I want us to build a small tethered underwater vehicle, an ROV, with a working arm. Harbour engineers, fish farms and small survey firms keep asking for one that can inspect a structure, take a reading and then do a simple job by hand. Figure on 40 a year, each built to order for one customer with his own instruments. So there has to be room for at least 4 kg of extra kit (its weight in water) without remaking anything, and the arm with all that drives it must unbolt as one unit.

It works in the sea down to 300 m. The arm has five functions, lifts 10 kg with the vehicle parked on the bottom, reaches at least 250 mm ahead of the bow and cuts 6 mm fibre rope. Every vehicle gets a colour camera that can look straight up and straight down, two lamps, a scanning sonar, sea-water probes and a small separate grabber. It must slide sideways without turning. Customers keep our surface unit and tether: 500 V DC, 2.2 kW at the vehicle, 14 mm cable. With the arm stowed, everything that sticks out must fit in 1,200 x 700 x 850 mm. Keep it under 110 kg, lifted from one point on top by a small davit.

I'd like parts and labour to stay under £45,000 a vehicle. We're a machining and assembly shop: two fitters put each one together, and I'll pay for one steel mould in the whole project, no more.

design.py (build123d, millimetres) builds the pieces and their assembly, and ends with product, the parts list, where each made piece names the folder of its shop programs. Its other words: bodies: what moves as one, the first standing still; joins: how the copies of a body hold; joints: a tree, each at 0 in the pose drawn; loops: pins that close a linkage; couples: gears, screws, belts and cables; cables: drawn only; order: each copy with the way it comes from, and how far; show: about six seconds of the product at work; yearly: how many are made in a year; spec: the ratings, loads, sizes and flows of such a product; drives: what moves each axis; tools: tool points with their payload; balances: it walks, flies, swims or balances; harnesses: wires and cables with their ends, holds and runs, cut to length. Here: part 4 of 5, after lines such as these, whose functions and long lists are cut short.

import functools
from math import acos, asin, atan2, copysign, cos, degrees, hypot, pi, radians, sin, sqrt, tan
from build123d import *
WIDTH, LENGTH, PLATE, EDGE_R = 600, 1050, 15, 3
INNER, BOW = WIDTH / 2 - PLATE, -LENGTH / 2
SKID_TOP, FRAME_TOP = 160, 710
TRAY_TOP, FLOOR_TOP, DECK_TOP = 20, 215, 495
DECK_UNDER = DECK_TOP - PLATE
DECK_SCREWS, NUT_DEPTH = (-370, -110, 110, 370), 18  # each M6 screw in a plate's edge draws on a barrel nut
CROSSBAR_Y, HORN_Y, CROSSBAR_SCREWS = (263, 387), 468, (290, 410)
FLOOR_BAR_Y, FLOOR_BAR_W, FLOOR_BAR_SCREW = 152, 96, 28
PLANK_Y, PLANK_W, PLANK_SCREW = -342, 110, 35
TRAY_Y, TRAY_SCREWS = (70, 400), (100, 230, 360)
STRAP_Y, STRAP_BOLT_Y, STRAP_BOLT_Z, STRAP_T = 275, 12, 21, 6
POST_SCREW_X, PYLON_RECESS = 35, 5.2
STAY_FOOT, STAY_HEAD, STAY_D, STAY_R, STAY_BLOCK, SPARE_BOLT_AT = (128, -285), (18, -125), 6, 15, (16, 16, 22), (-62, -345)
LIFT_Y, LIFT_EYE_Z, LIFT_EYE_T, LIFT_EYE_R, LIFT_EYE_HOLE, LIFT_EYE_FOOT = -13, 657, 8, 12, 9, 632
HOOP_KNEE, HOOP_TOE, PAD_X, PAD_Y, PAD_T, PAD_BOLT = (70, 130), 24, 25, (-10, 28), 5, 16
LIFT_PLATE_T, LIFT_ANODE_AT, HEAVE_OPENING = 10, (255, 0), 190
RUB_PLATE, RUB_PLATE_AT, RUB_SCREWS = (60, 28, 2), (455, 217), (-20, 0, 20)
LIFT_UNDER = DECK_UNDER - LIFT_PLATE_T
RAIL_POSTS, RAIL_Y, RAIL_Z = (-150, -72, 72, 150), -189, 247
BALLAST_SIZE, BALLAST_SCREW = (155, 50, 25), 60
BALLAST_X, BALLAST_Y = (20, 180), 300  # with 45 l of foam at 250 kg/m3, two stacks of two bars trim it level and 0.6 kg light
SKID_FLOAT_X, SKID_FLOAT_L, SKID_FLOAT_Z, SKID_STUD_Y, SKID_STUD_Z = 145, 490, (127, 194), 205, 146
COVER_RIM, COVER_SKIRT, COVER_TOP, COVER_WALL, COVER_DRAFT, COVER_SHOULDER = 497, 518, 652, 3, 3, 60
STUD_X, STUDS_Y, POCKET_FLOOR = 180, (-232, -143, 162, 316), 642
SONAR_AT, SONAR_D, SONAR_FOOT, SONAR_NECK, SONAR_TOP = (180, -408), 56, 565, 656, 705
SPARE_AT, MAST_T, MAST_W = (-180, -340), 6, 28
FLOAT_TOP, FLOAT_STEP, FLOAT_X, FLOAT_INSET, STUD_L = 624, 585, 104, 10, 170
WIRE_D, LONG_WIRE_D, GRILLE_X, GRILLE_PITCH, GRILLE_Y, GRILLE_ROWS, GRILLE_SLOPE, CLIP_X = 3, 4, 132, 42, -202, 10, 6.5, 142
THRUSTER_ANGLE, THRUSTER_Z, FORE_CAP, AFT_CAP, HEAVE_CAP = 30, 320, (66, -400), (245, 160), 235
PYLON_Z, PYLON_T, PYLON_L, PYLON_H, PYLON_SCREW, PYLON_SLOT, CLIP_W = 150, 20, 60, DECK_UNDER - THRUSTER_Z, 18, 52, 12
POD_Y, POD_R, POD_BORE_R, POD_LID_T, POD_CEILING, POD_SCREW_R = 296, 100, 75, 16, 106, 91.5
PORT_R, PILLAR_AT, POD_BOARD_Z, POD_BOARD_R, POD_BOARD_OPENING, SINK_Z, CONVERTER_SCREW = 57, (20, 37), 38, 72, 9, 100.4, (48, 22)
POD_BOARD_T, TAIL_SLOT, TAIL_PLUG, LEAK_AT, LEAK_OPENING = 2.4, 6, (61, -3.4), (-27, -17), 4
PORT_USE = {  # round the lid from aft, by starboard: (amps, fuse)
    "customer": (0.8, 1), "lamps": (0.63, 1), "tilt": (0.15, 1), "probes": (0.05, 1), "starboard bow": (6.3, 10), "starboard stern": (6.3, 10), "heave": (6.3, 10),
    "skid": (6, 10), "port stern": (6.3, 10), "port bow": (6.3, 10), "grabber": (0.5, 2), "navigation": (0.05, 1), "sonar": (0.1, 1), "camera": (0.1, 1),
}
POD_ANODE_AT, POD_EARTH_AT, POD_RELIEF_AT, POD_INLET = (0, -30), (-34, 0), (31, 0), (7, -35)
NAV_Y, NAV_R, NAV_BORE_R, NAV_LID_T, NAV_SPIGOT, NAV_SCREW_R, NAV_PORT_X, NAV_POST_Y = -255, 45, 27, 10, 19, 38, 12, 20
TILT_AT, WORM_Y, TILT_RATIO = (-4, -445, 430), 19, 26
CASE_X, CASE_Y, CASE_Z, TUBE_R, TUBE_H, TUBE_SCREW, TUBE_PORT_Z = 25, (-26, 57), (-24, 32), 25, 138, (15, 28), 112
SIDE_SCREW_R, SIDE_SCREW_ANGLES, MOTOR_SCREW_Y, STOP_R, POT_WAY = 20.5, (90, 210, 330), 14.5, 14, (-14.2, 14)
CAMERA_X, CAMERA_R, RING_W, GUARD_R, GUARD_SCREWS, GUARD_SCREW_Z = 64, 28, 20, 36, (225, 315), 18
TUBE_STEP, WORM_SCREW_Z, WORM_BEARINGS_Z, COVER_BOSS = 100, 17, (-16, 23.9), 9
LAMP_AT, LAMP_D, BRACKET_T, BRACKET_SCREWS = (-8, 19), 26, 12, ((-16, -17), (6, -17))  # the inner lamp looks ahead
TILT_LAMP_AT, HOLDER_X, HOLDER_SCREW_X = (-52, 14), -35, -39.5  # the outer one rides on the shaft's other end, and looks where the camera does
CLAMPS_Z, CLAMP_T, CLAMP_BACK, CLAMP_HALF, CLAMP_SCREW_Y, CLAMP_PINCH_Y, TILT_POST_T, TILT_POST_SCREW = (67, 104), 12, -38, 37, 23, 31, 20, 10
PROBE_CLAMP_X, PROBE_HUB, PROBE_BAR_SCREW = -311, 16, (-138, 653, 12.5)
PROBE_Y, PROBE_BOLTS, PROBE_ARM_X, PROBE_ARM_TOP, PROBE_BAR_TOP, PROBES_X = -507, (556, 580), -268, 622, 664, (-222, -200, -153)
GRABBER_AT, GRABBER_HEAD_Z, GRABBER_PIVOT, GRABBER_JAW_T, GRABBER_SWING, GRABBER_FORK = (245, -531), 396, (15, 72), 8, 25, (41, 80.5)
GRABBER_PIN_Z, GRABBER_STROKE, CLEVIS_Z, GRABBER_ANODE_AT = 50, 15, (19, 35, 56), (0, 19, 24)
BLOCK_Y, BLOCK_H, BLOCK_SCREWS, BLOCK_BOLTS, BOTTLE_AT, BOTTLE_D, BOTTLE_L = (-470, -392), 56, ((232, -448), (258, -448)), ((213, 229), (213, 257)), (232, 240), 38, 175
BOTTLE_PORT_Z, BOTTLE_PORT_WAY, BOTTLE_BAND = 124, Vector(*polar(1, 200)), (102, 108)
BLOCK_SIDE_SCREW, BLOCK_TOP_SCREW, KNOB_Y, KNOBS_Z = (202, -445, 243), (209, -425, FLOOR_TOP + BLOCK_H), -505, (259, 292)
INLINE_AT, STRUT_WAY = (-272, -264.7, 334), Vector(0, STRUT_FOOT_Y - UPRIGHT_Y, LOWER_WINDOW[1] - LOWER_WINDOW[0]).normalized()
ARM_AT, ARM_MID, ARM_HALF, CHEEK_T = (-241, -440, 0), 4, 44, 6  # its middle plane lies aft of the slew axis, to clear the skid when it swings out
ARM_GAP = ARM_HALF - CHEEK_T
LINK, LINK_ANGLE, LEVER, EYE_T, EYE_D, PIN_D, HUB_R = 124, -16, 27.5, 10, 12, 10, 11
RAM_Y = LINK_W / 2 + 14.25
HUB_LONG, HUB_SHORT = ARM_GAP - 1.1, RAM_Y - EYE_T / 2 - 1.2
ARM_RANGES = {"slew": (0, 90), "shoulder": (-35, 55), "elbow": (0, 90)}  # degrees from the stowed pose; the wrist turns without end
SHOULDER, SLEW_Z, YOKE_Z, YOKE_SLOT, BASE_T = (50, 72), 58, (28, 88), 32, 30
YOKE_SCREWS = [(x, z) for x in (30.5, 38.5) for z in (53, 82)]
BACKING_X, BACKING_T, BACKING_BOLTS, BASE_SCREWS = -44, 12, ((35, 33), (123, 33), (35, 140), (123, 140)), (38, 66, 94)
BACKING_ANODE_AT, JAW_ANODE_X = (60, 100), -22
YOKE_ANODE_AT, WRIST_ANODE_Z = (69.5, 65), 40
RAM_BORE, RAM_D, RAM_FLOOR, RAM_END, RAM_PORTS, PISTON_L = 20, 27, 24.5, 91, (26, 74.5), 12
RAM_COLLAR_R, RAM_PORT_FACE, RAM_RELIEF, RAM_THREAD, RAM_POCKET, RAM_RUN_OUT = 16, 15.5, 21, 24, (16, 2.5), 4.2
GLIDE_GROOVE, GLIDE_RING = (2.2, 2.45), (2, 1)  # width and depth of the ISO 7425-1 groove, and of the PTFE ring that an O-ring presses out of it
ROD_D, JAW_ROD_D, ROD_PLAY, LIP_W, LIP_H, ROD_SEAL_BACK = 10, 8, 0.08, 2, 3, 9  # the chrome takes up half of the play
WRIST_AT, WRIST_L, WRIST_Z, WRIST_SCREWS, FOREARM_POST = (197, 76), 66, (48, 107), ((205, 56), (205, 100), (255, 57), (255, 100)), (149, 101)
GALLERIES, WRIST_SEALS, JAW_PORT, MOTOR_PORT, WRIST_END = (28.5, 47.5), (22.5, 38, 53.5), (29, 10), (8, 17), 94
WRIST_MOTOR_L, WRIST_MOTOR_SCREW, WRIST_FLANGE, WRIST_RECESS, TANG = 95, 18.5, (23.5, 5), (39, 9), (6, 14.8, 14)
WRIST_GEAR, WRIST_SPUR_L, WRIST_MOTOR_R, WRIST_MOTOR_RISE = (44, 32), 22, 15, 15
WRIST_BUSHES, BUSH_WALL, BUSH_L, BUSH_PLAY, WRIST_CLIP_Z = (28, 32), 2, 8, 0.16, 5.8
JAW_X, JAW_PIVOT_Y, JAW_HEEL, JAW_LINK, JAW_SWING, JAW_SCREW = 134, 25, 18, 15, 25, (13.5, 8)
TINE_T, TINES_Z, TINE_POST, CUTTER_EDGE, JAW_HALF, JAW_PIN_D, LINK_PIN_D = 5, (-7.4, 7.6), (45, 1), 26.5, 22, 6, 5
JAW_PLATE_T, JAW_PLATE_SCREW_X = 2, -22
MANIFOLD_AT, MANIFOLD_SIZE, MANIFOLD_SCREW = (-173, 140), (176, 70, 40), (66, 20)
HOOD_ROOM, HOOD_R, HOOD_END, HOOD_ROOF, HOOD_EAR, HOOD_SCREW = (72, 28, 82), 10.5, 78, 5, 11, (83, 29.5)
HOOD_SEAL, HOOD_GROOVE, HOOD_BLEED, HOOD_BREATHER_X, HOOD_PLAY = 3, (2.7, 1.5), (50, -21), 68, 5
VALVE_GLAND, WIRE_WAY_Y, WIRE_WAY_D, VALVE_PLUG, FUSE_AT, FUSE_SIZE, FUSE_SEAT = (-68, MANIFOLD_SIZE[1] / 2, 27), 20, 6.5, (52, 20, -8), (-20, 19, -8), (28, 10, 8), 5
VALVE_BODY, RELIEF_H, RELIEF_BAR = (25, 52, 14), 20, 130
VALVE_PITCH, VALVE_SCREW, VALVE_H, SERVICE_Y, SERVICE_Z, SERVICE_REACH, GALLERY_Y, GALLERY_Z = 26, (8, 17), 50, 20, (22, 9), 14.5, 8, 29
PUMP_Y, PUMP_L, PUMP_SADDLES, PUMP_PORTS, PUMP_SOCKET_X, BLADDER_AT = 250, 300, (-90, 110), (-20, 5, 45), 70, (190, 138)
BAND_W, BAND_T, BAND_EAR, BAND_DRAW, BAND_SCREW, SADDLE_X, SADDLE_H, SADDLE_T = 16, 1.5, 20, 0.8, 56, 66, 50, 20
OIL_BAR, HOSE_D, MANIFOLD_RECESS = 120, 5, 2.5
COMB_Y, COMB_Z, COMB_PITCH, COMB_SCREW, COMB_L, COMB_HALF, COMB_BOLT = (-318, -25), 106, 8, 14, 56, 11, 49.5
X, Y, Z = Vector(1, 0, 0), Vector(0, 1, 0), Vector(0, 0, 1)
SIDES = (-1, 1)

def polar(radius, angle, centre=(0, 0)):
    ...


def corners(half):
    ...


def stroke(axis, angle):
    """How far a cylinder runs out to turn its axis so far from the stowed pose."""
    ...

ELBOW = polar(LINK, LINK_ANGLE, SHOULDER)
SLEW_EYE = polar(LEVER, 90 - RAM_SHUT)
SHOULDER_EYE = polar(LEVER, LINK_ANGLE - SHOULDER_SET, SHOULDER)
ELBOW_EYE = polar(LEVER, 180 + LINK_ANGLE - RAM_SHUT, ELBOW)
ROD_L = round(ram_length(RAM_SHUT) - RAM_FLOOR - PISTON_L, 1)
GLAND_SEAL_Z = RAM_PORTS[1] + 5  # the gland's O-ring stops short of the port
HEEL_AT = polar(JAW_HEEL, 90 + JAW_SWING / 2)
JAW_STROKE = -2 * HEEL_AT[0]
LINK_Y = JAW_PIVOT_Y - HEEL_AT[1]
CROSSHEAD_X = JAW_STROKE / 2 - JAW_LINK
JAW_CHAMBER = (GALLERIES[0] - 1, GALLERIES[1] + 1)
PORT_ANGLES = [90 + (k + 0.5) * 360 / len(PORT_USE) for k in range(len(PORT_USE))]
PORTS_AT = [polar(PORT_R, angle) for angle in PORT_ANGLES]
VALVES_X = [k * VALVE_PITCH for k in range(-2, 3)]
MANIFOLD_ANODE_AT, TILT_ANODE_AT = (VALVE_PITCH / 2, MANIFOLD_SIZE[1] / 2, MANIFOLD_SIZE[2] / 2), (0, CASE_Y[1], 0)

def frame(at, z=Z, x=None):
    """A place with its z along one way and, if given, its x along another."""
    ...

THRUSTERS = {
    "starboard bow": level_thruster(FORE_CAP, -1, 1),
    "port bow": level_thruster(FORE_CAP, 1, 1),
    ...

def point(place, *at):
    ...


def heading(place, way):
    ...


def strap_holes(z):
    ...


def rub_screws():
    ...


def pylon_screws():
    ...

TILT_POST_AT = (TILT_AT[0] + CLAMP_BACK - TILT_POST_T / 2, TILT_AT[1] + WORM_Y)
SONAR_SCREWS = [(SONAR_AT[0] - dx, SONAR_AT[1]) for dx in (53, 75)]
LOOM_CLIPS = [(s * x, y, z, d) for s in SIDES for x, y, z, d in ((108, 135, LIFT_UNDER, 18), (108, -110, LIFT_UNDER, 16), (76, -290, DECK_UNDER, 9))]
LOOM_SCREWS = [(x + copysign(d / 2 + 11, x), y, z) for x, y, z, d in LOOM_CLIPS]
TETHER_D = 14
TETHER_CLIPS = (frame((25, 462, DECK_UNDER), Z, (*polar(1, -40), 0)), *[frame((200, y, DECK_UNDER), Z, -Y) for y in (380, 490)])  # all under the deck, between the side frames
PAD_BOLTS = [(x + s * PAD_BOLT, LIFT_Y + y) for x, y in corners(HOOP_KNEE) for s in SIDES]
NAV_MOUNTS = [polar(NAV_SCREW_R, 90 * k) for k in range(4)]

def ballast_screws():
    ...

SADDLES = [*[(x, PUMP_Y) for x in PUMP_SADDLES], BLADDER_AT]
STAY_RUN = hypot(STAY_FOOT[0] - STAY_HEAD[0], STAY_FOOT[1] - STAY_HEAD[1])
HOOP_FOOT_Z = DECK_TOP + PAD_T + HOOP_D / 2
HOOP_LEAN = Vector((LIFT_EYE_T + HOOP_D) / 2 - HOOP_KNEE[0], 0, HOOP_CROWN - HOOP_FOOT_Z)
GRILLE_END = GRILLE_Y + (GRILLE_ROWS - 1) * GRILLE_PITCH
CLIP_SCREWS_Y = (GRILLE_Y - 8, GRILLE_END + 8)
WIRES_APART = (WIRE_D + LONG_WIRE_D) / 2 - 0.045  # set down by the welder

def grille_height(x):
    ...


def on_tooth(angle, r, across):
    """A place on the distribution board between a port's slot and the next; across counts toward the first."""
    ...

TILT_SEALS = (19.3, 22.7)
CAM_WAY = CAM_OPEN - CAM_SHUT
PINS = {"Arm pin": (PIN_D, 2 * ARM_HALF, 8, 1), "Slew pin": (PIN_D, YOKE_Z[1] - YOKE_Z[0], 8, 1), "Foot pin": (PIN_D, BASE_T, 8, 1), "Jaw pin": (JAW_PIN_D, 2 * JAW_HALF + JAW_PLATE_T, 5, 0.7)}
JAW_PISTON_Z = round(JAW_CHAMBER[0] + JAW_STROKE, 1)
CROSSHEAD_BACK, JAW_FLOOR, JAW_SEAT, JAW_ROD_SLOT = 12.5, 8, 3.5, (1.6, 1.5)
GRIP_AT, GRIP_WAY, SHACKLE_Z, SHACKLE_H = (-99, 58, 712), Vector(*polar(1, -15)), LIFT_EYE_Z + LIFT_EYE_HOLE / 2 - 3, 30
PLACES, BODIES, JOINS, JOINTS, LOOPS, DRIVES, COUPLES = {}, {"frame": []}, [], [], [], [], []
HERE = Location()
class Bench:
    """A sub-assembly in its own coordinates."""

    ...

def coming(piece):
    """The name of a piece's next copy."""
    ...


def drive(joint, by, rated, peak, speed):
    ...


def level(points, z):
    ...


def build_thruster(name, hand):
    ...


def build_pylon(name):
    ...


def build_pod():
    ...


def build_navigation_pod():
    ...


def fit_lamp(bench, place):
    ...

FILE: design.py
def build_tilt():
    tilt, across, top = Bench("tilt", Pos(TILT_AT)), frame((0, 0, 0), X, Y), Pos(0, WORM_Y, CASE_Z[1])
    case = tilt.put("Tilt case")
    for z in (12, 7):
        tilt.bearing(6800, across * Pos(Z=z), -X, 50, (coming("Tilt shaft"), "camera"), (case, "frame"))
    tilt.bearing(686, Pos(0, WORM_Y, WORM_BEARINGS_Z[0]), Z, 50, (coming("Worm shaft"), "worm"), (case, "frame"), ("glue", "press"))
    spindle = tilt.aside("shaft", across, "camera")
    shaft = spindle.put("Tilt shaft")
    for z in TILT_SEALS:
        spindle.ring("O-ring 9.6x1.5", Pos(Z=z))
    tilt.take(spindle, X, 55)
    wheel = tilt.put("Worm wheel", across, -X, 40, "camera", press=shaft)
    screw = tilt.aside("worm", Pos(Y=WORM_Y), "worm")
    arbor = screw.put("Worm shaft")
    screw.bearing(688, Pos(Z=WORM_BEARINGS_Z[1]), Z, 10, (arbor, "worm"), (case, "frame"), ("press", None))  # the gearmotor's spigot keeps it down
    worm = screw.put("Worm", HERE, -Z, 40)
    screw.screws("Set screw M3x4", [(6.5, 0, WORM_SCREW_Z)], X)
    screw.put("Shim 6", Pos(Z=WORM_BEARINGS_Z[0] + 5), -Z, 10)
    tilt.take(screw, Z, 50)
    unit = [tilt.copy("Tilt gearmotor", top), tilt.copy("Tilt gearmotor shaft", top, "worm")]
    tilt.step(unit, Z, 10)
    tilt.screws("Cap screw M3x8", [point(top, 0, s * MOTOR_SCREW_Y, 3) for s in SIDES], Z)
    side = tilt.aside("cover", across * Pos(Z=-CASE_X))
    cover = side.put("Tilt cover")
    side.ring("O-ring 31.6x1.5", Pos(Z=3))
    side.put("O-ring 5.6x1.5", Pos(Z=-3), -Z, 10)
    side.put("Cover bush", Pos(Z=-COVER_BOSS), -Z, 10, press=cover)
    side.put("Thrust pad", HERE, Z, 10, glue=cover)
    pot = [side.copy("Potentiometer"), side.copy("Potentiometer rotor", Pos(Z=2), "camera")]
    side.step(pot, Z, 15)
    JOINS.extend([[pot[0], cover, "glue"], [pot[1], shaft, "press"]])
    tilt.take(side, -X, 30)
    tilt.screws("Cap screw M3x10", [(-CASE_X - 5, *polar(SIDE_SCREW_R, a)) for a in SIDE_SCREW_ANGLES], -X)
    tilt.put("O-ring 38.8x2", top * Pos(Z=-0.75), Z, 90)
    tube = tilt.aside("tube", top)
    barrel = tube.put("Tilt tube")
    tube.screws("Blanking plug", [(0, 0, TUBE_H)], Z, 12)
    tube.screws("Straight penetrator", [(0, TUBE_R - 2, TUBE_PORT_Z)], Y, 12)
    tilt.take(tube, Z, 95)
    tilt.screws("Cap screw M4x12", [point(top, *at, 5) for at in corners(TUBE_SCREW)], Z)
    for z in CLAMPS_Z:
        for s, half in zip(SIDES, ("Tilt clamp", "Tilt clamp cap")):
            tilt.put(half, Pos(0, WORM_Y, z), s * X, 30, clamp=barrel)
        tilt.screws("Cap screw M5x55", [(-CLAMP_BACK, WORM_Y + s * CLAMP_PINCH_Y, z + CLAMP_T / 2) for s in SIDES], X)
    back = CLAMP_BACK - TILT_POST_T
    post = tilt.put("Tilt post", frame((back, WORM_Y, -TILT_AT[2]), X, Y), -X, 20)
    tilt.barrel_nuts(post, [(back + TILT_POST_T / 2, WORM_Y + s * TILT_POST_SCREW, DECK_TOP - TILT_AT[2]) for s in SIDES], -Z, -X)
    tilt.screws("Anode", [TILT_ANODE_AT], Y, 10)
    tilt.screws("Cap screw M5x30", [(back, WORM_Y + s * CLAMP_SCREW_Y, z + CLAMP_T / 2) for z in CLAMPS_Z for s in SIDES], -X)
    lamps = tilt.aside("lamps", frame((0, CASE_Y[0], 0), -Y, X))
    lamps.put("Lamp bracket")
    fit_lamp(lamps, Pos(*LAMP_AT))
    tilt.take(lamps, -Y, 20)
    tilt.screws("Cap screw M4x20", [(x, CASE_Y[0] - BRACKET_T, z) for x, z in BRACKET_SCREWS], -Y)
    camera = tilt.aside("camera", frame((CAMERA_X, 0, 0), -Y, X), "camera")
    ring = camera.put("Camera ring")
    camera.put("Dowel 4x10", frame((CASE_X - 2.5 - CAMERA_X, -STOP_R, 0), X), -X, 12, press=ring)
    can = camera.copy("Camera")
    camera.step([can, camera.copy("Camera window", Pos(Z=19))], -Z, 50)
    JOINS.append([can, ring, "clamp"])
    camera.put("Camera guard", HERE, Z, 20)
    for a in GUARD_SCREWS:
        camera.screws("Set screw M4x8", [(*polar(GUARD_R, a), GUARD_SCREW_Z)], Vector(*polar(1, a)))
    camera.screws("Cap screw M4x20", [(39, 10, 0)], Y)
    tilt.take(camera, X, 15)
    tilt.put("Dowel 4x20", frame((CASE_X + 6, -RING_W / 2, 0), Y), Y, 70, "camera", press=ring)
    tilt.joint("camera tilt", "hinge", "frame", "camera", (CASE_X / 2, 0, 0), -X, [-90, 90])
    tilt.joint("tilt worm", "hinge", "frame", "worm", (0, WORM_Y, CASE_Z[1]), Z)
    COUPLES.append({"follows": "tilt worm", "drive": "camera tilt", "ratio": TILT_RATIO, "between": [worm, wheel], "unit": True})
    drive("camera tilt", unit, 1.5, 3, 30)
    return tilt


def fit_outer_lamp(bench):
    """After the tilt post's screws, which it covers."""
    holder = bench.aside("lamp holder", Pos(TILT_AT) * frame((0, BRACKET_T / 2, 0), -Y, X), "camera")
    holder.put("Lamp holder")
    fit_lamp(holder, Pos(*TILT_LAMP_AT, -3) * Rot(Z=90))
    bench.take(holder, [-X * 15, -Y * 130])
    bench.screws("Set screw M4x6", [Vector(TILT_AT) + (HOLDER_SCREW_X, -8, 0)], -Y, body="camera")


def build_sonar():
    sonar = Bench("sonar", Pos(*SONAR_AT))
    unit = [sonar.copy("Sonar body"), sonar.copy("Sonar head")]
    sonar.step(unit)
    mast = sonar.put("Sonar mast", HERE, -X, 20)
    for z, held in zip((595, 667), unit):
        clip = sonar.ring("Hose clip", Pos(Z=z))
        JOINS.extend([[clip, held, "clamp"], [clip, mast, "clamp"]])
    return sonar


def build_probes():
    probes, up = Bench("probes", frame((0, PROBE_Y, 0), -Y, X)), lambda x, z: frame((x, z, 0), Y, X)
    probes.put("Probe arm")
    probes.put("Main probe", up(PROBES_X[1], PROBE_ARM_TOP), Y, 25)
    probes.put("Probe bar", HERE, Y, 60)
    for s, z in ((1, PROBE_ARM_TOP - 9), (-1, PROBE_ARM_TOP + 7)):
        probes.screws("Set screw M4x8", [(PROBES_X[1] + s * 15.95, z, 0)], s * X, 12)
    probes.put("Reference probe", up(PROBES_X[0], PROBE_BAR_TOP), Y, 25)
    probes.put("Temperature probe", up(PROBES_X[2], PROBE_BAR_TOP), Y, 55)
    probes.screws("Set screw M4x8", [(x, PROBE_BAR_TOP - 9, 11.95) for x in PROBES_X[::2]], Z)
    probes.screws("Button screw M4x10", [PROBE_BAR_SCREW], Z)  # for a further probe's clip
    probes.put("Probe connector", up(PROBES_X[1], PROBE_ARM_TOP), -Y, 20)
    return probes


def build_grabber():
    grabber = Bench("grabber", Pos(*GRABBER_AT, GRABBER_HEAD_Z))
    unit = [grabber.copy("Grabber actuator"), grabber.copy("Grabber rod", body="grabber rod")]
    grabber.step(unit)
    head = grabber.put("Grabber head", HERE, Z, 55)
    grabber.screws("Anode", [GRABBER_ANODE_AT], Y, 10)
    fork = grabber.put("Grabber clevis", HERE, Z, 70, "grabber rod")
    grabber.joint("grabber", "slide", "frame", "grabber rod", (0, 0, 0), Z, [0, GRABBER_STROKE])
    for s, name in zip(SIDES, ("grabber inner jaw", "grabber outer jaw")):
        grabber.put("Grabber jaw", frame((s * GRABBER_PIVOT[0], 0, GRABBER_PIVOT[1]), -s * Y, s * X), s * X, 35, name)
        grabber.put("Dowel 4x26", frame((s * GRABBER_PIVOT[0], -13, GRABBER_PIVOT[1]), Y), -Y, 30, press=head)
        grabber.joint(name, "hinge", "frame", name, (s * GRABBER_PIVOT[0], 0, GRABBER_PIVOT[1]), s * Y)
        grabber.loop(name, "grabber rod", (0, 0, GRABBER_PIN_Z), Y, Vector(s * CAM_WAY.X, 0, CAM_WAY.Y).normalized())
    grabber.put("Dowel 5x18", frame((0, -9, GRABBER_PIN_Z), Y), -Y, 25, "grabber rod", press=fork)
    drive("grabber", unit, 400, 500, 3)
    return grabber


RAMS = {}


def seal_rod(bench, gland, d, face):
    bench.ring(f"Rod seal {d}", Pos(Z=face - ROD_SEAL_BACK))
    bench.put(f"Wiper {d}", Pos(Z=face - LIP_H), Z, 8, press=gland)


def build_cylinder(arm, name, on, moves, foot, eye_at, ports):
    """Between two pins of the arm; ports: the side on which the hoses come in."""
    foot, way = Vector(foot), Vector(eye_at) - Vector(foot)
    length, side = way.length, way.cross(ports).cross(way)
    ram = Bench(f"{name} cylinder", arm.place * frame(foot, way, side), f"{name} barrel")
    barrel = ram.put("Slew barrel" if name == "slew" else "Cylinder barrel")
    pin = X if name == "slew" else Y
    ram.put("Eye bush", frame(pin * -EYE_T / 2, pin), pin, 15, press=barrel)
    inner = ram.aside("rod", body=f"{name} rod")
    piston_z = length - ROD_L - PISTON_L
    plunger = inner.put("Cylinder rod", Pos(Z=length) * Rot(Z=90 * (name == "slew")))
    inner.put("Eye bush", frame(Z * length - pin * EYE_T / 2, pin), pin, 15, press=plunger)
    gland = inner.aside("gland", body=ram.body)
    seal_rod(gland, gland.put("Cylinder gland"), ROD_D, RAM_END + 3)
    gland.ring("O-ring 17.8x2", Pos(Z=GLAND_SEAL_Z))
    inner.take(gland, -Z, 95)
    piston = inner.put("Cylinder piston", Pos(Z=piston_z), -Z, 15)
    inner.ring("O-ring 15x1.8", Pos(Z=piston_z + PISTON_L / 2))  # it lies under the glide ring, away from the gap between piston and bore
    inner.ring("Piston glide ring", Pos(Z=piston_z + (PISTON_L - GLIDE_RING[0]) / 2))  # stretched on over a cone, and sized in a sleeve
    ram.take(inner, Z, 70)
    fittings = ram.put("Hose fitting" if name == "slew" else "Angled fitting", [frame((RAM_PORT_FACE, 0, z), X, Z if name == "shoulder" else -Z) for z in RAM_PORTS], X, 8)
    ram.joint(f"{name} foot", "hinge", on, ram.body, (0, 0, 0), pin)
    unstowed = {} if name == "slew" else {"after": {"slew stroke": stroke("slew", 80)}}  # the arm swings out of the skid first
    ram.joint(f"{name} stroke", "slide", ram.body, inner.body, (0, 0, RAM_END), Z, [stroke(name, angle) for angle in ARM_RANGES[name]], **unstowed)
    ram.loop(inner.body, moves, (0, 0, length), pin)
    RAMS[name] = {"by": [barrel, piston], "fittings": fittings}
    return ram


def build_wrist(arm):
    wrist = Bench("wrist", arm.place * frame((WRIST_AT[0], ARM_MID, WRIST_AT[1]), X, Y), "forearm")
    housing = wrist.put("Wrist housing")
    for s, z in zip(SIDES, GALLERIES):
        wrist.screws("Set screw M5x5", [(s * (ARM_GAP - 0.3), JAW_PORT[1], z)], s * X)  # plugs of the cross drillings, bedded in anaerobic sealant
    for d, z, way in zip(WRIST_BUSHES, (WRIST_RECESS[1], WRIST_L), (Z, -Z)):  # they run wet
        wrist.put(f"Flanged bush {d}", frame((0, 0, z), way), -way, 25, press=housing)
    wrist.bar_anode((0, WRIST_Z[1] - WRIST_AT[1], WRIST_ANODE_Z), Y, X)
    spindle = wrist.aside("shaft", body="hand")
    shaft = spindle.put("Wrist shaft")
    for z in WRIST_SEALS:
        spindle.ring("O-ring 25x1.8", Pos(Z=z))
        spindle.ring("Glide ring", Pos(Z=z - GLIDE_RING[0] / 2))
    plunger = spindle.aside("piston", body="jaw piston")
    piston = plunger.put("Jaw piston")
    plunger.ring("O-ring 16.8x2", Pos(Z=(JAW_PISTON_Z + JAW_CHAMBER[1]) / 2))
    spindle.take(plunger, Z, 65)
    gland = spindle.aside("gland")
    seal_rod(gland, gland.put("Jaw gland"), JAW_ROD_D, WRIST_END)
    gland.ring("O-ring 18.8x2", Pos(Z=JAW_CHAMBER[1] + 12))
    spindle.take(gland, Z, 75)
    wrist.take(spindle, Z, 70)
    wrist.put("Shim 28", Pos(Z=WRIST_CLIP_Z), -Z, 15, "hand")
    wrist.ring("Retaining ring 28", Pos(Z=WRIST_CLIP_Z - 0.7), "hand")
    motor = [wrist.copy("Wrist motor"), wrist.copy("Wrist motor shaft", body="hand")]
    wrist.step(motor, -Z, 15)
    wrist.screws("Cap screw M4x12", level(corners((WRIST_MOTOR_SCREW, WRIST_MOTOR_SCREW)), -WRIST_FLANGE[1]), -Z)
    RAMS["wrist"] = {"fittings": wrist.screws("Hose fitting", [(s * MOTOR_PORT[0], MOTOR_PORT[1], -WRIST_MOTOR_L) for s in SIDES], -Z, 8)}
    RAMS["jaw"] = {"fittings": wrist.screws("Hose fitting", [(s * JAW_PORT[0], JAW_PORT[1], -WRIST_FLANGE[1]) for s in SIDES], -Z, 8)}
    wrist.joint("wrist", "hinge", "forearm", "hand", (0, 0, WRIST_L / 2), Z)
    wrist.joint("jaw", "slide", "hand", "jaw piston", (0, 0, JAW_CHAMBER[1]), -Z, [0, round(JAW_STROKE, 2)])
    drive("wrist", motor, 9, 12, 120)  # of the motor's 18.5 N m the glide rings take 5 while the jaw grips, and the bushes 1
    drive("jaw", [shaft, piston], round(OIL_BAR / 10 * pi * (RAM_BORE**2 - 8**2) / 4), 3700, 4)
    jaw = wrist.aside("jaw", frame((0, 0, JAW_X), Y, Z), "hand")
    jaw.steps = wrist.steps
    jaw.put("Jaw body", HERE, X, 30)
    jaw.screws("Cap screw M4x12", [(WRIST_END - JAW_X + JAW_SEAT, y, z) for y, z in corners(JAW_SCREW)], X)
    crosshead = jaw.put("Crosshead", Pos(CROSSHEAD_X), X, 40, "jaw piston")
    for s, name in zip(SIDES, ("front", "rear")):
        pivot, link = (0, s * JAW_PIVOT_Y, 0), Pos(CROSSHEAD_X + JAW_LINK / 2, s * LINK_Y, -2)
        place = frame(pivot, -s * Z, X) * Rot(Z=-JAW_SWING)
        finger = jaw.aside(f"{name} finger", place, f"{name} finger")
        lower = finger.put("Jaw tine", Pos(Z=TINES_Z[0]))
        held = [finger.put("Finger hub", HERE, Z, 20, press=lower), finger.put("Dowel 5x20", Pos(*HEEL_AT, TINES_Z[0]), Z, 20, press=lower)]
        finger.put("Jaw link", place.inverse() * link, Z, 20, f"{name} link")
        upper = finger.put("Jaw tine", Pos(Z=TINES_Z[1]), Z, 20)
        JOINS.extend([upper, other, "press"] for other in held)
        finger.put("Finger post", Pos(*TINE_POST), -Y, 20)
        finger.screws("Button screw M4x25", [(*TINE_POST, TINES_Z[1] + TINE_T)], Z)
        finger.screws("Lock nut M4", [(*TINE_POST, TINES_Z[0])], -Z, 8)
        jaw.take(finger, s * Y, 45)
        jaw.put("Dowel 5x14", Pos(CROSSHEAD_X, s * LINK_Y, -7), Z, 35, "jaw piston", press=crosshead)
        jaw.joint(finger.body, "hinge", "hand", finger.body, pivot, -s * Z)
        jaw.joint(f"{name} link", "hinge", "jaw piston", f"{name} link", (CROSSHEAD_X, s * LINK_Y, 0), Z)
        jaw.loop(f"{name} link", finger.body, (CROSSHEAD_X + JAW_LINK, s * LINK_Y, 0), Z)
    jaw.put("Jaw plate", Pos(Z=JAW_HALF), Z, 10)
    jaw.screws("Cap screw M4x12", [(JAW_PLATE_SCREW_X, s * JAW_PIVOT_Y, JAW_HALF + JAW_PLATE_T) for s in SIDES], Z)
    for s in SIDES:
        jaw.pin("Jaw pin", (0, s * JAW_PIVOT_Y, JAW_HALF + JAW_PLATE_T), Z, PINS["Jaw pin"][1], "hand", "E-clip 5")
    jaw.screws("Anode", [(JAW_ANODE_X, 0, -JAW_HALF)], -Z, 10)
    return wrist


def build_arm():
    arm, side = Bench("arm", Pos(ARM_AT)), lambda at, y: (at[0], ARM_MID + y, at[1])
    # Each of these axes is turned through ARM_RANGES by the stroke of its cylinder, with 47 to 104 N m.
    arm.joint("slew", "hinge", "frame", "yoke", (0, 0, SLEW_Z), -Z)
    arm.joint("shoulder", "hinge", "yoke", "upper arm", side(SHOULDER, 0), -Y)
    arm.joint("elbow", "hinge", "upper arm", "forearm", side(ELBOW, 0), Y)
    base = arm.put("Arm base", Pos(Z=SLEW_Z))
    for s in SIDES:
        arm.put("Pivot bush", frame((0, 0, SLEW_Z + s * BASE_T / 2), s * Z), s * Z, 15, press=base)
    arm.put("Backing plate", frame((BACKING_X, 0, 0), X, Y), -X, 20)
    arm.screws("Sunk screw M8x25", [(BACKING_X, y, SLEW_Z) for y in BASE_SCREWS], -X)
    arm.screws("Anode", [(BACKING_X + BACKING_T, *BACKING_ANODE_AT)], X, 10)
    arm.take(build_cylinder(arm, "slew", "frame", "yoke", (0, LINK, SLEW_Z), (*SLEW_EYE, SLEW_Z), Z), X, 40)
    arm.put("Slew yoke", HERE, X, 70, "yoke")
    arm.pin("Foot pin", (0, LINK, SLEW_Z + BASE_T / 2), Z, BASE_T, "frame")
    for at in ((0, 0), SLEW_EYE):
        arm.pin("Slew pin", (*at, YOKE_Z[1]), Z, YOKE_Z[1] - YOKE_Z[0], "yoke")
    link = arm.aside("link", frame(side(SHOULDER, 0), -Y, X.rotate(Axis.Y, -LINK_ANGLE)), "upper arm")
    bar = link.put("Upper arm")
    for x, s in ((0, 1), (LINK, -1)):
        for z, out in ((HUB_LONG, 1), (-HUB_SHORT, -1)):
            link.put("Pivot bush", frame((x, 0, s * z), s * out * Z), s * out * Z, 15, press=bar)
    arm.take(build_cylinder(arm, "shoulder", "upper arm", "yoke", side(ELBOW, -RAM_Y), side(SHOULDER_EYE, -RAM_Y), Z), -Z, 40)
    arm.take(link, Z, 70)
    arm.take(build_cylinder(arm, "elbow", "upper arm", "forearm", side(SHOULDER, RAM_Y), side(ELBOW_EYE, RAM_Y), Z), Z, 50)
    arm.put("Foot spacer", frame(side(SHOULDER, ARM_GAP - 0.2), -Y), Z, 30, "yoke")
    for at in (SHOULDER, SHOULDER_EYE):
        arm.pin("Arm pin", side(at, -ARM_HALF), -Y, 2 * ARM_HALF, "yoke")
    arm.bar_anode(side(YOKE_ANODE_AT, -ARM_HALF), -Y, Z, "yoke")
    arm.screws("Cap screw M3x8", [side(at, -ARM_HALF) for at in YOKE_SCREWS], -Y, body="yoke")  # for a lamp's or camera's bracket
    fore = arm.aside("forearm", body="forearm")
    fore.take(build_wrist(arm))
    for s, cheek in zip(SIDES, ("Front cheek", "Rear cheek")):
        fore.put(cheek, frame(side((0, 0), s * (ARM_HALF - CHEEK_T / 2)), -Y, X), s * Y, 20)
        fore.screws("Button screw M5x12", [side(at, s * ARM_HALF) for at in WRIST_SCREWS], s * Y)
        fore.put("Forearm post", frame(side(FOREARM_POST, s * WRIST_MOTOR_R), s * Y), Z, 20)
        fore.screws("Button screw M5x35", [side(FOREARM_POST, s * ARM_HALF)], s * Y)
    arm.take(fore, X, 100)
    for at in (ELBOW, ELBOW_EYE):
        arm.pin("Arm pin", side(at, -ARM_HALF), -Y, 2 * ARM_HALF, "forearm")
    for name in ("slew", "shoulder", "elbow"):
        drive(f"{name} stroke", RAMS[name]["by"], round(OIL_BAR / 10 * pi * (RAM_BORE**2 - PIN_D**2) / 4), round(OIL_BAR / 10 * pi * RAM_BORE**2 / 4), 9)
    return arm


def side_screws(bench, member, ys, z):
    for s in SIDES:
        bench.barrel_nuts(member, [(s * INNER, y, z) for y in ys], s * X, -Z)
        bench.washered("Button screw M6x40", [(s * WIDTH / 2, y, z) for y in ys], s * X)


def banded(bench, place, held):
    """A band round the power unit or the bladder, drawn up by two screws."""
    out = Vector(heading(place, -Y))
    bench.put("Band", place, out, 65, clamp=held)
    bench.screws("Cap screw M5x20", [point(place, s * BAND_SCREW, BAND_EAR - BAND_DRAW - BAND_T, 0) for s in SIDES], out)


def build_stern_bar():
    """Each ballast bar weighs 1.3 kg in the sea, and comes off for as much payload."""
    bench = Bench("stern bar")
    bench.put("Crossbar", Rot(Z=180) * Pos(Z=FLOOR_TOP - PLATE))
    for k in range(2):
        bench.put("Ballast bar", [Pos(x, BALLAST_Y, FLOOR_TOP + k * BALLAST_SIZE[2]) for x in BALLAST_X], Z, 20)
    bench.screws("Cap screw M6x80", level(ballast_screws(), FLOOR_TOP + 2 * BALLAST_SIZE[2]), Z)
    bench.washered("Lock nut M6", level(ballast_screws(), FLOOR_TOP - PLATE), -Z, 20)
    return bench


def build_skid():
    skid, axis_z = Bench("skid"), TRAY_TOP + SADDLE_H
    skid.put("Skid tray", Pos(Z=TRAY_TOP - PLATE))
    saddles = [frame((*at, axis_z), X, -Y) for at in SADDLES]
    skid.put("Saddle", [place * Pos(Z=-SADDLE_T / 2) for place in saddles], Z, 20)
    skid.screws("Button screw M5x25", [(x, y + s * BAND_SCREW, TRAY_TOP - PLATE) for x, y in SADDLES for s in SIDES], -Z)
    pump = skid.aside("pump", Pos(0, PUMP_Y, axis_z))
    unit = pump.put("Power unit")
    pump.screws("Supply fitting", [(x, -44, 0) for x in PUMP_PORTS], -Y, 12)
    pump.screws("Bulkhead socket", [(PUMP_SOCKET_X, -20, 44)], Z, 20)
    skid.take(pump, Z, 40)
    bladder = skid.put("Bladder", Pos(*BLADDER_AT, axis_z), Z, 40)
    skid.screws("Supply fitting", [(BLADDER_AT[0] - 60, BLADDER_AT[1], axis_z)], -X, 12)
    for place, held in zip(saddles, (unit, unit, bladder)):
        banded(skid, place, held)
    pack, (length, depth, top) = skid.aside("valve pack", Pos(*MANIFOLD_AT, TRAY_TOP)), MANIFOLD_SIZE
    pack.put("Manifold")
    pack.screws("Port plug", [(-length / 2, s * GALLERY_Y, GALLERY_Z) for s in SIDES], -X, 12)
    pack.screws("Supply fitting", [(length / 2, s * GALLERY_Y, GALLERY_Z) for s in SIDES], X, 12)
    RAMS["manifold"] = {"fittings": pack.screws("Hose fitting", [(x, -depth / 2, z) for x in VALVES_X for z in SERVICE_Z], -Y, 8)}
    pack.screws("Straight penetrator", [VALVE_GLAND], Y, 12)
    pack.put("Port relief", [Pos(x, 0, top) for x in VALVES_X], Z, 20)
    valves = pack.put("Solenoid valve", [Pos(x, 0, top + RELIEF_H) for x in VALVES_X], Z, 20)
    pack.screws("Cap screw M4x40", [(x + s * VALVE_SCREW[0], s * VALVE_SCREW[1], top + RELIEF_H + VALVE_BODY[2]) for x in VALVES_X for s in SIDES], Z)
    driver = pack.aside("driver", Pos(Z=top + RELIEF_H + VALVE_H))
    driver.put("Valve driver", press=valves[2])  # it plugs onto all five coils, and latches
    driver.put("Valve fuse", frame(FUSE_AT, -Z, X), -Z, 10)
    driver.screws("Cap screw M3x10", [Vector(FUSE_AT) - Z * FUSE_SEAT], -Z)
    pack.take(driver, Z, 25)
    pack.put("Hood O-ring", Pos(Z=top - 0.75), Z, 90)
    hood = pack.aside("hood", Pos(Z=top))
    hood.put("Valve hood")
    hood.screws("Vent plug", [(*HOOD_BLEED, HOOD_ROOM[2] + HOOD_ROOF)], Z, 12)
    pack.take(hood, Z, 90)
    pack.screws("Cap screw M4x20", level(corners(HOOD_SCREW), top + HOOD_EAR), Z)
    pack.screws("Anode", [MANIFOLD_ANODE_AT], Y, 10)
    skid.take(pack, Z, 100)
    skid.washered("Button screw M6x25", [point(pack.place, *at, MANIFOLD_RECESS - PLATE) for at in corners(MANIFOLD_SCREW)], -Z)
    for s in SIDES:
        skid.put("Skid side", frame((s * (INNER + PLATE / 2) - PLATE / 2, 0, 0), X, Y), s * X, 20)
    side_screws(skid, "Skid tray-1", TRAY_SCREWS, TRAY_TOP - PLATE / 2)
    skid.put("Skid plank", Pos(0, PLANK_Y, TRAY_TOP - PLATE), -Z, 30)
    side_screws(skid, "Skid plank-1", (PLANK_Y - PLANK_SCREW, PLANK_Y + PLANK_SCREW), TRAY_TOP - PLATE / 2)
    skid.take(build_arm(), Z, 150)
    skid.washered("Button screw M8x25", [(-WIDTH / 2, ARM_AT[1] + y, z) for y, z in BACKING_BOLTS], -X)
    combs = list(zip((BACKING_T - INNER, -INNER), COMB_Y))
    for s in SIDES:
        skid.put("Hose comb", [frame((*at, COMB_Z), -s * Y, X) for at in combs], Z, 10)
        for y, screw in zip(COMB_Y, ("Button screw M4x35", "Button screw M4x25")):
            skid.screws(screw, [(-WIDTH / 2, y, COMB_Z + s * COMB_SCREW)], -X)
        if s < 0:
            skid.put("Comb spacer", [frame((*at, COMB_Z), -Y, X) for at in combs], Z, 10)
    skid.screws("Button screw M4x35", [(x + COMB_BOLT, y, COMB_Z + COMB_HALF) for x, y in combs], Z)
    skid.put("Lock nut M4", [frame((x + COMB_BOLT, y, COMB_Z - COMB_HALF), -Z) for x, y in combs], [-Z * 14, X * 30, Z * 120])
    for s in SIDES:
        studs = [(end * SKID_STUD_Y, SKID_STUD_Z) for end in SIDES]
        skid.put("Skid float", frame((0, 0, 0), Z, s * X), Z, 40)
        skid.screws("Stud M8x170", [(s * WIDTH / 2, *at) for at in studs], s * X)
        skid.screws("Float nut", [(s * SKID_FLOAT_X, *at) for at in studs], -s * X, 18)
    return skid


def build_grille():
    grille, over = Bench("grille"), lambda k, row=0: Pos(k * GRILLE_PITCH, row * GRILLE_PITCH, grille_height(k * GRILLE_PITCH) + WIRES_APART)
    half = GRILLE_ROWS // 2
    middles = grille.put("Grille middle wire", [over(0), over(0, half)])
    rows = [grille.put("Grille end wire" if k in (0, GRILLE_ROWS - 1) else "Grille cross wire", Pos(Y=GRILLE_Y + k * GRILLE_PITCH), -Z, 20, weld=middles[k // half]) for k in range(GRILLE_ROWS)]
    wires = grille.put("Grille long wire", [over(k) for k in (-3, -2, -1, 1, 2, 3)], Z, 20)
    JOINS.extend([wire, row, "weld"] for k, wire in enumerate(wires) for row in (rows[1 if k < 3 else 4], rows[8]))
    return grille


def build_hoops():
    """TIG-welded in a jig: each crown above and below, each foot along both sides."""
    hoops = Bench("hoops", Pos(Y=LIFT_Y))
    lug = hoops.put("Lift eye", frame((0, 0, LIFT_EYE_Z), X, Y))
    for s in SIDES:
        up = Vector(s * HOOP_LEAN.X, 0, HOOP_LEAN.Z)
        hoop = hoops.put("Lift hoop", frame((s * HOOP_KNEE[0], 0, HOOP_FOOT_Z), Y.cross(up), Y), s * X, 20, weld=lug)
        hoops.put("Hoop pad", [frame((s * HOOP_KNEE[0], end * HOOP_KNEE[1], DECK_TOP), Z, end * X) for end in SIDES], -Z, 20, weld=hoop)
    return hoops


def hang_thruster(bench, name, hand, way):
    k = list(THRUSTERS).index(name) + 1
    bench.take(build_thruster(name, hand), way, 60)
    clip = bench.ring("Thruster clip", THRUSTERS[name] * frame((0, 0, PYLON_Z), Z, -Y))
    JOINS.extend([clip, held, "clamp"] for held in (f"Thruster body-{k}", f"Pylon-{k}"))

def build_vehicle():
    rov = Bench("vehicle")
    rov.put("Deck", Pos(Z=DECK_UNDER))
    rov.put("Lift plate", Pos(Z=LIFT_UNDER), -Z, 20)
    rov.screws("Anode", [(*LIFT_ANODE_AT, LIFT_UNDER)], -Z, 10)
    rov.take(build_hoops(), Z, 20)
    rov.screws("Cap screw M6x40", level(PAD_BOLTS, DECK_TOP + PAD_T), Z)
    rov.screws("Lock nut M6", level(PAD_BOLTS, LIFT_UNDER), -Z, 15)
    for name in list(THRUSTERS)[:4]:
        rov.take(build_pylon(name), -Z, 20)
    rov.washered("Button screw M6x40", level(pylon_screws(), DECK_TOP - PYLON_RECESS), Z)
    post = rov.aside("post")
    upright = post.put("Centre post", frame((0, PYLON_H + PLATE, 0), -Y, X))
    post_screws = [(s * POST_SCREW_X, PYLON_H + PLATE / 2) for s in SIDES]
    for z, out in ((DECK_UNDER, Z), (FLOOR_TOP, -Z)):
        post.barrel_nuts(upright, level(post_screws, z), out, Y)
    rov.take(post, -Z, 20)
    rov.washered("Button screw M6x40", level(post_screws, DECK_TOP), Z)
    rov.take(build_pod(), Z, 30)
    rov.washered("Button screw M6x25", level([polar(POD_SCREW_R, 45 + 90 * k, (0, POD_Y)) for k in range(4)], DECK_UNDER), -Z)
    rov.take(build_navigation_pod(), Z, 30)
    rov.washered("Button screw M6x25", [(x, NAV_Y + y, DECK_UNDER) for x, y in NAV_MOUNTS], -Z)
    rov.take(build_sonar(), -Z, 240)
    rov.screws("Cap screw M5x20", level(SONAR_SCREWS, DECK_UNDER - MAST_T), -Z)
    rov.take(build_tilt(), -Y, 140)
    rov.washered("Button screw M6x40", [(TILT_POST_AT[0], TILT_POST_AT[1] + s * TILT_POST_SCREW, DECK_UNDER) for s in SIDES], -Z)
    fit_outer_lamp(rov)
    for x, y, z, d in LOOM_CLIPS:
        rov.put(f"Loom clip {d}", frame((x, y, z), Z, X * x), -Z, 20)
    rov.screws("Button screw M5x10", [(x, y, z - 2) for x, y, z in LOOM_SCREWS if z == LIFT_UNDER], -Z)
    rov.screws("Button screw M5x12", [(x, y, z - 2) for x, y, z in LOOM_SCREWS if z == DECK_UNDER], -Z)
    for name, hand in zip(THRUSTERS, ("Right", "Left", "Left", "Right")):
        hang_thruster(rov, name, hand, -Z)
    heave = rov.aside("heave")  # with its pylon's two screws out it drops through deck and lift plate; cover and hoops stay on
    heave.take(build_pylon("heave"))
    hang_thruster(heave, "heave", "Right", -Y)
    rov.take(heave, -Z, 200)
    rov.washered("Button screw M6x40", [(0, PYLON_H + PLATE, HEAVE_CAP + PYLON_Z + s * PYLON_SCREW) for s in SIDES], Y)
    bow = rov.aside("bow bar")
    bow.put("Crossbar", Pos(Z=FLOOR_TOP - PLATE))
    for s in SIDES:
        foot, head = Vector(s * STAY_FOOT[0], STAY_FOOT[1]), Vector(s * STAY_HEAD[0], STAY_HEAD[1])
        stay = bow.aside(f"stay {s}", frame(foot, Z, head - foot))
        stay.put("Stay")
        stay.put("Stay foot", Pos(Z=FLOOR_TOP), -Z, 50)
        stay.put("Nut M6", frame((STAY_RUN, 0, LIFT_UNDER), -Z), Z, 45)
        bow.take(stay, Z, 30)
        bow.screws("Lock nut M6", [(foot.X, foot.Y, FLOOR_TOP - PLATE)], -Z, 15)
    bow.screws("Button screw M6x40", [(*SPARE_BOLT_AT, FLOOR_TOP)], Z)  # for a trim weight
    bow.washered("Lock nut M6", [(*SPARE_BOLT_AT, FLOOR_TOP - PLATE)], -Z, 30)
    rov.take(bow, -Z, 300)
    rov.screws("Lock nut M6", [(s * STAY_HEAD[0], STAY_HEAD[1], DECK_TOP) for s in SIDES], Z, 15)
    bar = Pos(0, FLOOR_BAR_Y, FLOOR_TOP - PLATE)
    rov.put("Floor bar", bar, -Z, 65)
    rov.washered("Button screw M6x40", level(post_screws, FLOOR_TOP - PLATE), -Z)
    for s in SIDES:
        rov.put("Side frame", frame((s * (INNER + PLATE / 2) - PLATE / 2, 0, 0), X, Y), s * X, 30)
    side_screws(rov, "Deck-1", DECK_SCREWS, DECK_TOP - PLATE / 2)
    floor = rov.aside("rail bar", Rot(Z=180) * bar)
    floor.put("Floor bar")
    posts = [(x, -RAIL_Y - FLOOR_BAR_Y) for x in RAIL_POSTS]
    floor.put("Rail post", [Pos(*at, PLATE) for at in posts], Z, 20)
    floor.washered("Button screw M6x25", level(posts, 0), -Z)
    floor.put("Cable rail", Pos(0, posts[0][1], RAIL_Z - FLOOR_TOP + PLATE), X, 350)
    floor.screws("Set screw M4x6", level(posts, RAIL_Z - FLOOR_TOP + PLATE + 10), Z)
    rov.take(floor, -Z, 110)
    rov.take(build_stern_bar(), -Z, 120)
    for k, s in enumerate(SIDES, 1):
        side_screws(rov, f"Crossbar-{k}", [s * y for y in CROSSBAR_SCREWS], FLOOR_TOP - PLATE / 2)
        side_screws(rov, f"Floor bar-{k}", [i * FLOOR_BAR_SCREW - s * FLOOR_BAR_Y for i in SIDES], FLOOR_TOP - PLATE / 2)
    mount, bottle = rov.aside("grabber mount"), frame((BOTTLE_AT[0], BLOCK_Y[1] - 40, BOTTLE_AT[1]), Y, X)
    mount.put("Grabber block")
    mount.screws("Button screw M5x10", [BLOCK_SIDE_SCREW], -X)  # these two are for a second tool's bracket
    mount.screws("Button screw M4x6", [BLOCK_TOP_SCREW], Z)
    mount.put("Driver bottle", bottle, Y, 45)
    mount.screws("Set screw M4x8", [(BOTTLE_AT[0], BLOCK_Y[1] - 20, BOTTLE_AT[1] + BOTTLE_D / 2 + 8)], Z, 14)
    mount.put("Red connector", bottle * frame(Z * BOTTLE_PORT_Z + BOTTLE_PORT_WAY * 26, BOTTLE_PORT_WAY), Vector(heading(bottle, BOTTLE_PORT_WAY)), 15)
    mount.put("Grabber clamp", HERE, -Y, 20)
    mount.screws("Cap screw M6x40", [(x, BLOCK_Y[0] - 25, z) for x, z in BLOCK_BOLTS], -Y)
    mount.take(build_grabber(), Z, 80)
    mount.screws("Set screw M4x8", [(GRABBER_AT[0], GRABBER_AT[1] - 20.45, z) for _, z in BLOCK_BOLTS], -Y)
    mount.put("Red connector", frame((*GRABBER_AT, GRABBER_HEAD_Z - 186), -Z), -Z, 15)
    rov.take(mount, [Z * 6, -Y * 30])
    rov.washered("Button screw M6x40", level(BLOCK_SCREWS, FLOOR_TOP - PLATE), -Z)
    rov.put("Ball knob", [frame((INNER, KNOB_Y, z), -X) for z in KNOBS_Z], -Y, 60)
    rov.screws("Button screw M6x25", [(WIDTH / 2, KNOB_Y, z) for z in KNOBS_Z], X)
    for s in SIDES:
        rov.put("Rubbing plate", [frame((s * WIDTH / 2, y * RUB_PLATE_AT[0], RUB_PLATE_AT[1]), s * X, Y) for y in SIDES], s * X, 10)
        rov.screws("Button screw M5x12", [(s * (WIDTH / 2 + RUB_PLATE[2]), *at) for at in rub_screws()], s * X)
    rov.take(build_skid(), -Z, 45)
    for s in SIDES:
        rov.put("Skid strap", [frame((s * WIDTH / 2, y * STRAP_Y, SKID_TOP), s * X, Y) for y in SIDES], s * X, 10)
        for y in SIDES:
            rov.put("Nut plate", frame((s * INNER, y * STRAP_Y, SKID_TOP), -s * X, Y), [-s * X * 16, y * Y * 320])
        rov.screws("Button screw M8x30", [(s * (WIDTH / 2 + STRAP_T), *at) for up in SIDES for at in strap_holes(SKID_TOP + up * STRAP_BOLT_Z)], s * X)
    studs = [(s * STUD_X, y) for s in SIDES for y in STUDS_Y]
    rov.screws("Stud M8x170", level(studs, DECK_UNDER + STUD_L), Z, 20)
    for piece in ("Starboard float", "Port float"):
        rov.put(piece, HERE, Z, 220)
    rov.screws("Float nut", level(studs, FLOAT_TOP), Z, 30)
    top = rov.aside("cover")
    top.put("Cover")
    top.take(build_grille(), Z, 20)
    for y, s in zip((GRILLE_Y, GRILLE_END), SIDES):
        top.put("Grille clip", [frame((x * CLIP_X, y, COVER_TOP), Z, s * X) for x in SIDES], Z, 10, clamp=f"Grille end wire-{(s + 3) // 2}")
    clip_screws = [(s * CLIP_X, y) for s in SIDES for y in CLIP_SCREWS_Y]
    top.screws("Cap screw M4x12", level(clip_screws, COVER_TOP + 2.5), Z)
    top.screws("Lock nut M4", level(clip_screws, COVER_TOP - COVER_WALL), -Z, 8)
    rov.take(top, Z, 220)
    rov.screws("Cover washer", level(studs, POCKET_FLOOR), Z, 15)
    rov.screws("Thin nut M8", level(studs, POCKET_FLOOR + 4), Z, 15)
    rov.put("Probe clamp", HERE, [Y * 32, -X * 50])
    rov.take(build_probes(), -Y, 30)
    rov.screws("Cap screw M6x55", [(PROBE_CLAMP_X, PROBE_Y, z) for z in PROBE_BOLTS], -X)
    inline = rov.aside("inline connector", frame(Vector(INLINE_AT) + STRUT_WAY * 21, -STRUT_WAY, X))
    inline.put("Inline socket")
    sleeve = inline.put("Red connector", HERE, Z, 15)
    rov.take(inline, X, 20)
    tie = rov.copy("Cable tie", inline.place * Pos(Z=30))
    rov.step([tie], in_place="tied")
    JOINS.extend([tie, held, "tie"] for held in (sleeve, "Side frame-1"))
    for place in TETHER_CLIPS:
        out = Vector(heading(place, -Z))
        rov.put(f"Loom clip {TETHER_D}", place, out, 20)
        rov.put("Button screw M5x12", frame(point(place, TETHER_D / 2 + 11, 0, -2), out), [out * 35, Y * 110])
    in_eye = frame((0, LIFT_Y, SHACKLE_Z), Z, Y)
    shackle = rov.put("Shackle", in_eye, Z, 25)  # with it off, the cover lifts over the eye
    rov.put("Shackle pin", in_eye, X, 30)
    grip = rov.copy("Tether grip")
    rov.step([grip], in_place="tied")
    JOINS.extend([[shackle, "Lift eye-1", "linked"], [grip, shackle, "tie"]])
    return rov.steps


ORDER = build_vehicle()


# Supplies
#   500 V DC, 4.6 A: from the surface unit, down the tether, to the converter. The isolation monitor, the enable switch
#       and the stop button are in the surface unit; stop drops the 500 V, and with it every drive.
#   48 V, 39 A, isolated: from the converter to the distribution board, and through a fuse to each port of PORT_USE. The customer's port may add 0.8 A.
#       Behind the skid's 10 A the valve driver has a fuse of 2 A under the hood; up to it the 48 V runs in 1 mm2 and AWG18.
#   12 V and 3.3 V: made on each board.
# Drives and sensors, each on a four-core lead with 48 V and an RS-485 pair of its own; only the two lamps share a port
#   Thrusters: a thruster board in each can drives the three phases and reads the Hall sensors.
#   Camera tilt: the gearmotor's own controller, which reads the potentiometer.  Grabber: the driver bottle.
#   Arm: the power unit's node, which also feeds the valve driver; two hoses to each cylinder and to the wrist motor.
#   Leak probe: the distribution board.  Compass, gyro and depth: the navigation board.  Sonar, lamps and probes: their own nodes.  Camera: a video pair in place of the bus.

BUS, VIDEO, COLOURS = ("RS485_A", "RS485_B"), ("VIDEO_P", "VIDEO_N"), ("red", "black", "white", "green")
TETHER_PAIRS = {"TETHER_A": "white", "TETHER_B": "green", "LINE_P": "yellow", "LINE_N": "grey"}
HARNESSES = []


def end(copy, by, at, out, row=None, **more):
    """at, out and row are in the copy's own coordinates."""
    piece, _, count = copy.rpartition("-")
    place = PLACES[piece][int(count) - 1]
    return {"on": copy, "by": by, "at": point(place, *at), "out": heading(place, out), **({"row": heading(place, row)} if row else {}), **more}


def harness(name, ends, runs, **more):
    """runs: (from, to, length, points) with, if the wires are bundled, their cover."""
    HARNESSES.append({"name": name, "ends": ends, "runs": [{"via": [a, length, *points, b], **dict(zip(["cover"], cover))} for a, b, length, points, *cover in runs], **more})


def led(place, *points):
    return [point(place, *at) for at in points]


def port_nets(device):
    k = list(PORT_USE).index(device) + 1
    return (f"+48V_{k}", "GND", *(VIDEO if device == "camera" else (f"A_{k}", f"B_{k}")))


def four_wires(nets, a, b, amps, power, signal):
    return [[net, f"{a}.{pin}", f"{b}.{pin}", f"{power if pin < 3 else signal} {colour}", amps if pin < 3 else 0.05] for pin, (net, colour) in enumerate(zip(nets, COLOURS), 1)]


def four_cores(device, a, b, d, colour="black"):
    amps, size = PORT_USE[device][0], {7: 1, 5: 0.5, 4: 0.34}[d]
    cores = [[net, str(pin), str(pin), core, amps if pin < 3 else 0.05] for pin, (net, core) in enumerate(zip(port_nets(device), COLOURS), 1)]
    return {"kind": f"{colour} 4x{size} twisted-pair PUR flex cable", "d": d, "from": a, "to": b, "cores": cores}


def subsea_plug(k):
    return end(f"Bulkhead socket-{k}", "M12 power 4", (0, 0, 17), Z, keyed="numbered sleeve")


def pod_plug(device):
    return subsea_plug(list(PORT_USE).index(device) + 1)


def wire_thruster(k, name):
    place, board, amps = THRUSTERS[name], f"Thruster board-{k}", PORT_USE[name][0]
    # Each motor lead lies in one turn over the board, and is plugged in with the board 70 mm clear of the body's mouth.
    phase_loop = ((-4, -23, 72), (-13, -16, 63), (-16, -3, 58), (-7, 8, 57), (7, 8, 57), (14, -1, 59), (9, -10, 65), (1, -5, 72), (0, 8, 77), (0, 20, 78))
    hall_loop = ((23, 3, 74), (21, 15, 69), (25, 19, 60), (30, 6, 56), (27, -14, 56), (12, -29, 57), (-10, -30, 58), (-26, -18, 65), (-28, -5, 70))
    harness(f"{name} inlet", {"gland": end(f"Elbow penetrator-{k}", "lead", (0, 0, -12), -Z, Y, pitch=2.4), "board": {"board": board, "ref": "J1", "fitted_in_place": True}},
            [("gland", "board", 72, led(place, (12, -12, 24), (17, 2, 20), (6, 9, 17)))],
            wires=four_wires(("+48V", "GND", *BUS), "gland", "board", amps, "AWG18 silicone", "AWG22 silicone"), after=f"Elbow penetrator-{k}")
    harness(f"{name} phases", {"motor": end(f"Stator-{k}", "lead", (0, -24, 0), -Z, X, pitch=2.4), "board": {"board": board, "ref": "J2"}},
            [("motor", "board", 175, led(place, (0, -24, 86), *phase_loop))],
            wires=[[f"PHASE_{n}", f"motor.{pin}", f"board.{pin}", f"AWG18 silicone {colour}", amps] for pin, (n, colour) in enumerate(zip("UVW", ("yellow", "green", "blue")), 1)], after=f"@{name} thruster rotor")
    harness(f"{name} Hall sensors", {"motor": end(f"Stator-{k}", "lead", (24, 0, 0), -Z, -Y, pitch=1.2), "board": {"board": board, "ref": "J3"}},
            [("motor", "board", 190, led(place, (24, 0, 86), *hall_loop))],
            wires=[[net, f"motor.{pin}", f"board.{pin}", f"AWG26 silicone {colour}", 0.02] for pin, (net, colour) in enumerate(zip(("+3V3", "GND", "HALL_U", "HALL_V", "HALL_W"), (*COLOURS, "blue")), 1)],
            after=f"@{name} thruster rotor")


def wire_pods():
    pod, board = PLACES["Pod lid"][0], "Distribution board-1"
    for k, (device, angle, at) in enumerate(zip(PORT_USE, PORT_ANGLES, PORTS_AT), 1):
        tail = {"on": f"Bulkhead socket-{k}", "by": "lead", "at": point(pod, *at, POD_LID_T), "out": tuple(Z), "row": (*polar(1, angle), 0), "pitch": 2}
        crown = (Vector(at) + Vector(on_tooth(angle, *TAIL_PLUG))) / 2
        harness(f"{device} tail", {"socket": tail, "board": {"board": board, "ref": f"J{k}", "fitted_in_place": True, "keyed": "numbered sleeve"}},
                [("socket", "board", 85, led(pod, (*polar(PORT_R + 1, angle), POD_BOARD_Z + 10), (crown.X, crown.Y, POD_BOARD_Z + 35)))],
                wires=four_wires(port_nets(device), "socket", "board", PORT_USE[device][0], "AWG18 PTFE", "AWG22 PTFE"), after=board)
    harness("leak probe", {"probe": end("Leak probe-1", "lead", (0, 0, 4), Z, X, pitch=1.3), "board": {"board": board, "ref": "J17"}},
            [("probe", "board", 59, led(pod, (*LEAK_AT, POD_BOARD_Z + 5), (-24, -21, 60)))], wires=four_wires(("PROBE", "GND"), "probe", "board", 0.001, "AWG26 silicone", None), after=board)
    harness("48 V", {"converter": end("Converter-1", "screw", (0, -29, -8), -Y, X, pitch=2 * POD_INLET[0], amps=60, mm2=10), "board": {"board": board, "ref": "J15", "out": tuple(Z)}},
            [("converter", "board", 76, led(pod, (0, -50, 77)))], wires=[[net, f"converter.{pin}", f"board.{pin}", f"AWG10 silicone {colour}", 39] for pin, net, colour in ((1, "+48V", "red"), (2, "GND", "black"))], after="@junction pod converter")
    stem = lambda x, y, **more: {"on": "Tether socket-1", "by": "lead", "at": point(pod, x, y, POD_LID_T), "out": tuple(Z), **more}
    harness("tether supply", {"socket": stem(3, 0, row=tuple(Y), pitch=3), "converter": end("Converter-1", "screw", (0, 29, -8), Y, X, pitch=8)},
            [("socket", "converter", 132, led(pod, (4, 0, 42), (10, 16, 65), (10, 42, 71), (3, 46, 85)), "orange sleeve")],
            wires=[[net, f"socket.{pin}", f"converter.{pin}", f"AWG20 silicone 600 V {colour}", 4.6] for pin, net, colour in ((1, "+500V", "red"), (2, "-500V", "blue"))], after="@junction pod converter")
    harness("tether signals", {"socket": stem(-3, -1, row=tuple(Y), pitch=1), "board": {"board": board, "ref": "J16", "fitted_in_place": True}},
            [("socket", "board", 89, led(pod, (-4, 0, 42), (-4, 12, 62), (1, 31, 62)), "twisted")],
            wires=[[net, f"socket.{pin}", f"board.{pin}", f"AWG26 PTFE 600 V {colour}", 0.05] for pin, (net, colour) in enumerate(TETHER_PAIRS.items(), 1)], after=board)
    harness("earth", {"socket": stem(-0.5, 4), "lid": end("Pod lid-1", "ring M4", (*POD_EARTH_AT, POD_LID_T), Y, Z)},
            [("socket", "lid", 68, led(pod, (-4, 9, 33), (-14, 24, 30), (-27, 27, 21)))], wires=[["PE", "socket.1", "lid.1", "AWG20 silicone 600 V green-yellow"]], after="Tether socket-1")
    board = "Navigation board-1"
    harness("navigation inlet", {"socket": end("Bulkhead socket-15", "lead", (0, 0, -16), -Z, X, pitch=1.3), "board": {"board": board, "ref": "J1"}}, [("socket", "board", 29, [])],
            wires=four_wires(("+48V_IN", "GND", *BUS), "socket", "board", 0.05, "AWG26 silicone", "AWG26 silicone"), after=board)
    harness("depth sensor", {"sensor": end("Depth sensor-1", "lead", (0, 0, -16), -Z, X, pitch=1.3), "board": {"board": board, "ref": "J2"}}, [("sensor", "board", 29, [])],
            wires=four_wires(("+3V3", "GND", "DEPTH"), "sensor", "board", 0.01, "AWG26 silicone", "AWG26 silicone"), after=board)


def wire_tilt():
    tilt = Pos(TILT_AT)
    coil = ((0, -2, 114), (3, -7, 120), *[(*polar(8.5, 90 * k), 122 - 2.8 * k) for k in range(7)])  # long enough to be plugged in before the tube goes on
    harness("tilt inlet", {"gland": end("Straight penetrator-1", "lead", (0, 0, -10), -Z, Y, pitch=1.2), "motor": end("Tilt gearmotor-1", "JST GH 4", (2, 3, 84), Z, X)},
            [("gland", "motor", 138, led(PLACES["Tilt tube"][0], *coil))], wires=four_wires(port_nets("tilt"), "gland", "motor", 0.15, "AWG28 silicone", "AWG28 silicone"), after="Tilt gearmotor-1")
    harness("tilt angle", {"pot": end("Potentiometer-1", "lead", (7, 4, 8), Z, Y, pitch=1), "motor": end("Tilt gearmotor-1", "solder", (-5, -3, 84), Z, Y, pitch=1.5)},
            [("pot", "motor", 145, led(tilt, (-13, 11, 5), (*POT_WAY, 14), (*POT_WAY, 34), (*POT_WAY, 118), (-10, 15, 125)))],
            wires=four_wires(("+5V", "GND", "ANGLE"), "pot", "motor", 0.01, "AWG28 silicone", "AWG28 silicone"), after="@tilt cover")


def rail_tie(x, d, side, way):
    return {"tie": "Cable rail-1", "at": tuple(Vector(x, RAIL_Y, RAIL_Z) + side * (4.1 + d / 2)), "along": (way, 0, 0)}


# From each plug to the first clip
PLUG_TAILS = {"starboard bow": 225, "starboard stern": 205, "heave": 230, "tilt": 290, "probes": 235, "lamps": 325,
              "port bow": 225, "port stern": 215, "grabber": 262, "navigation": 280, "sonar": 300, "camera": 320}
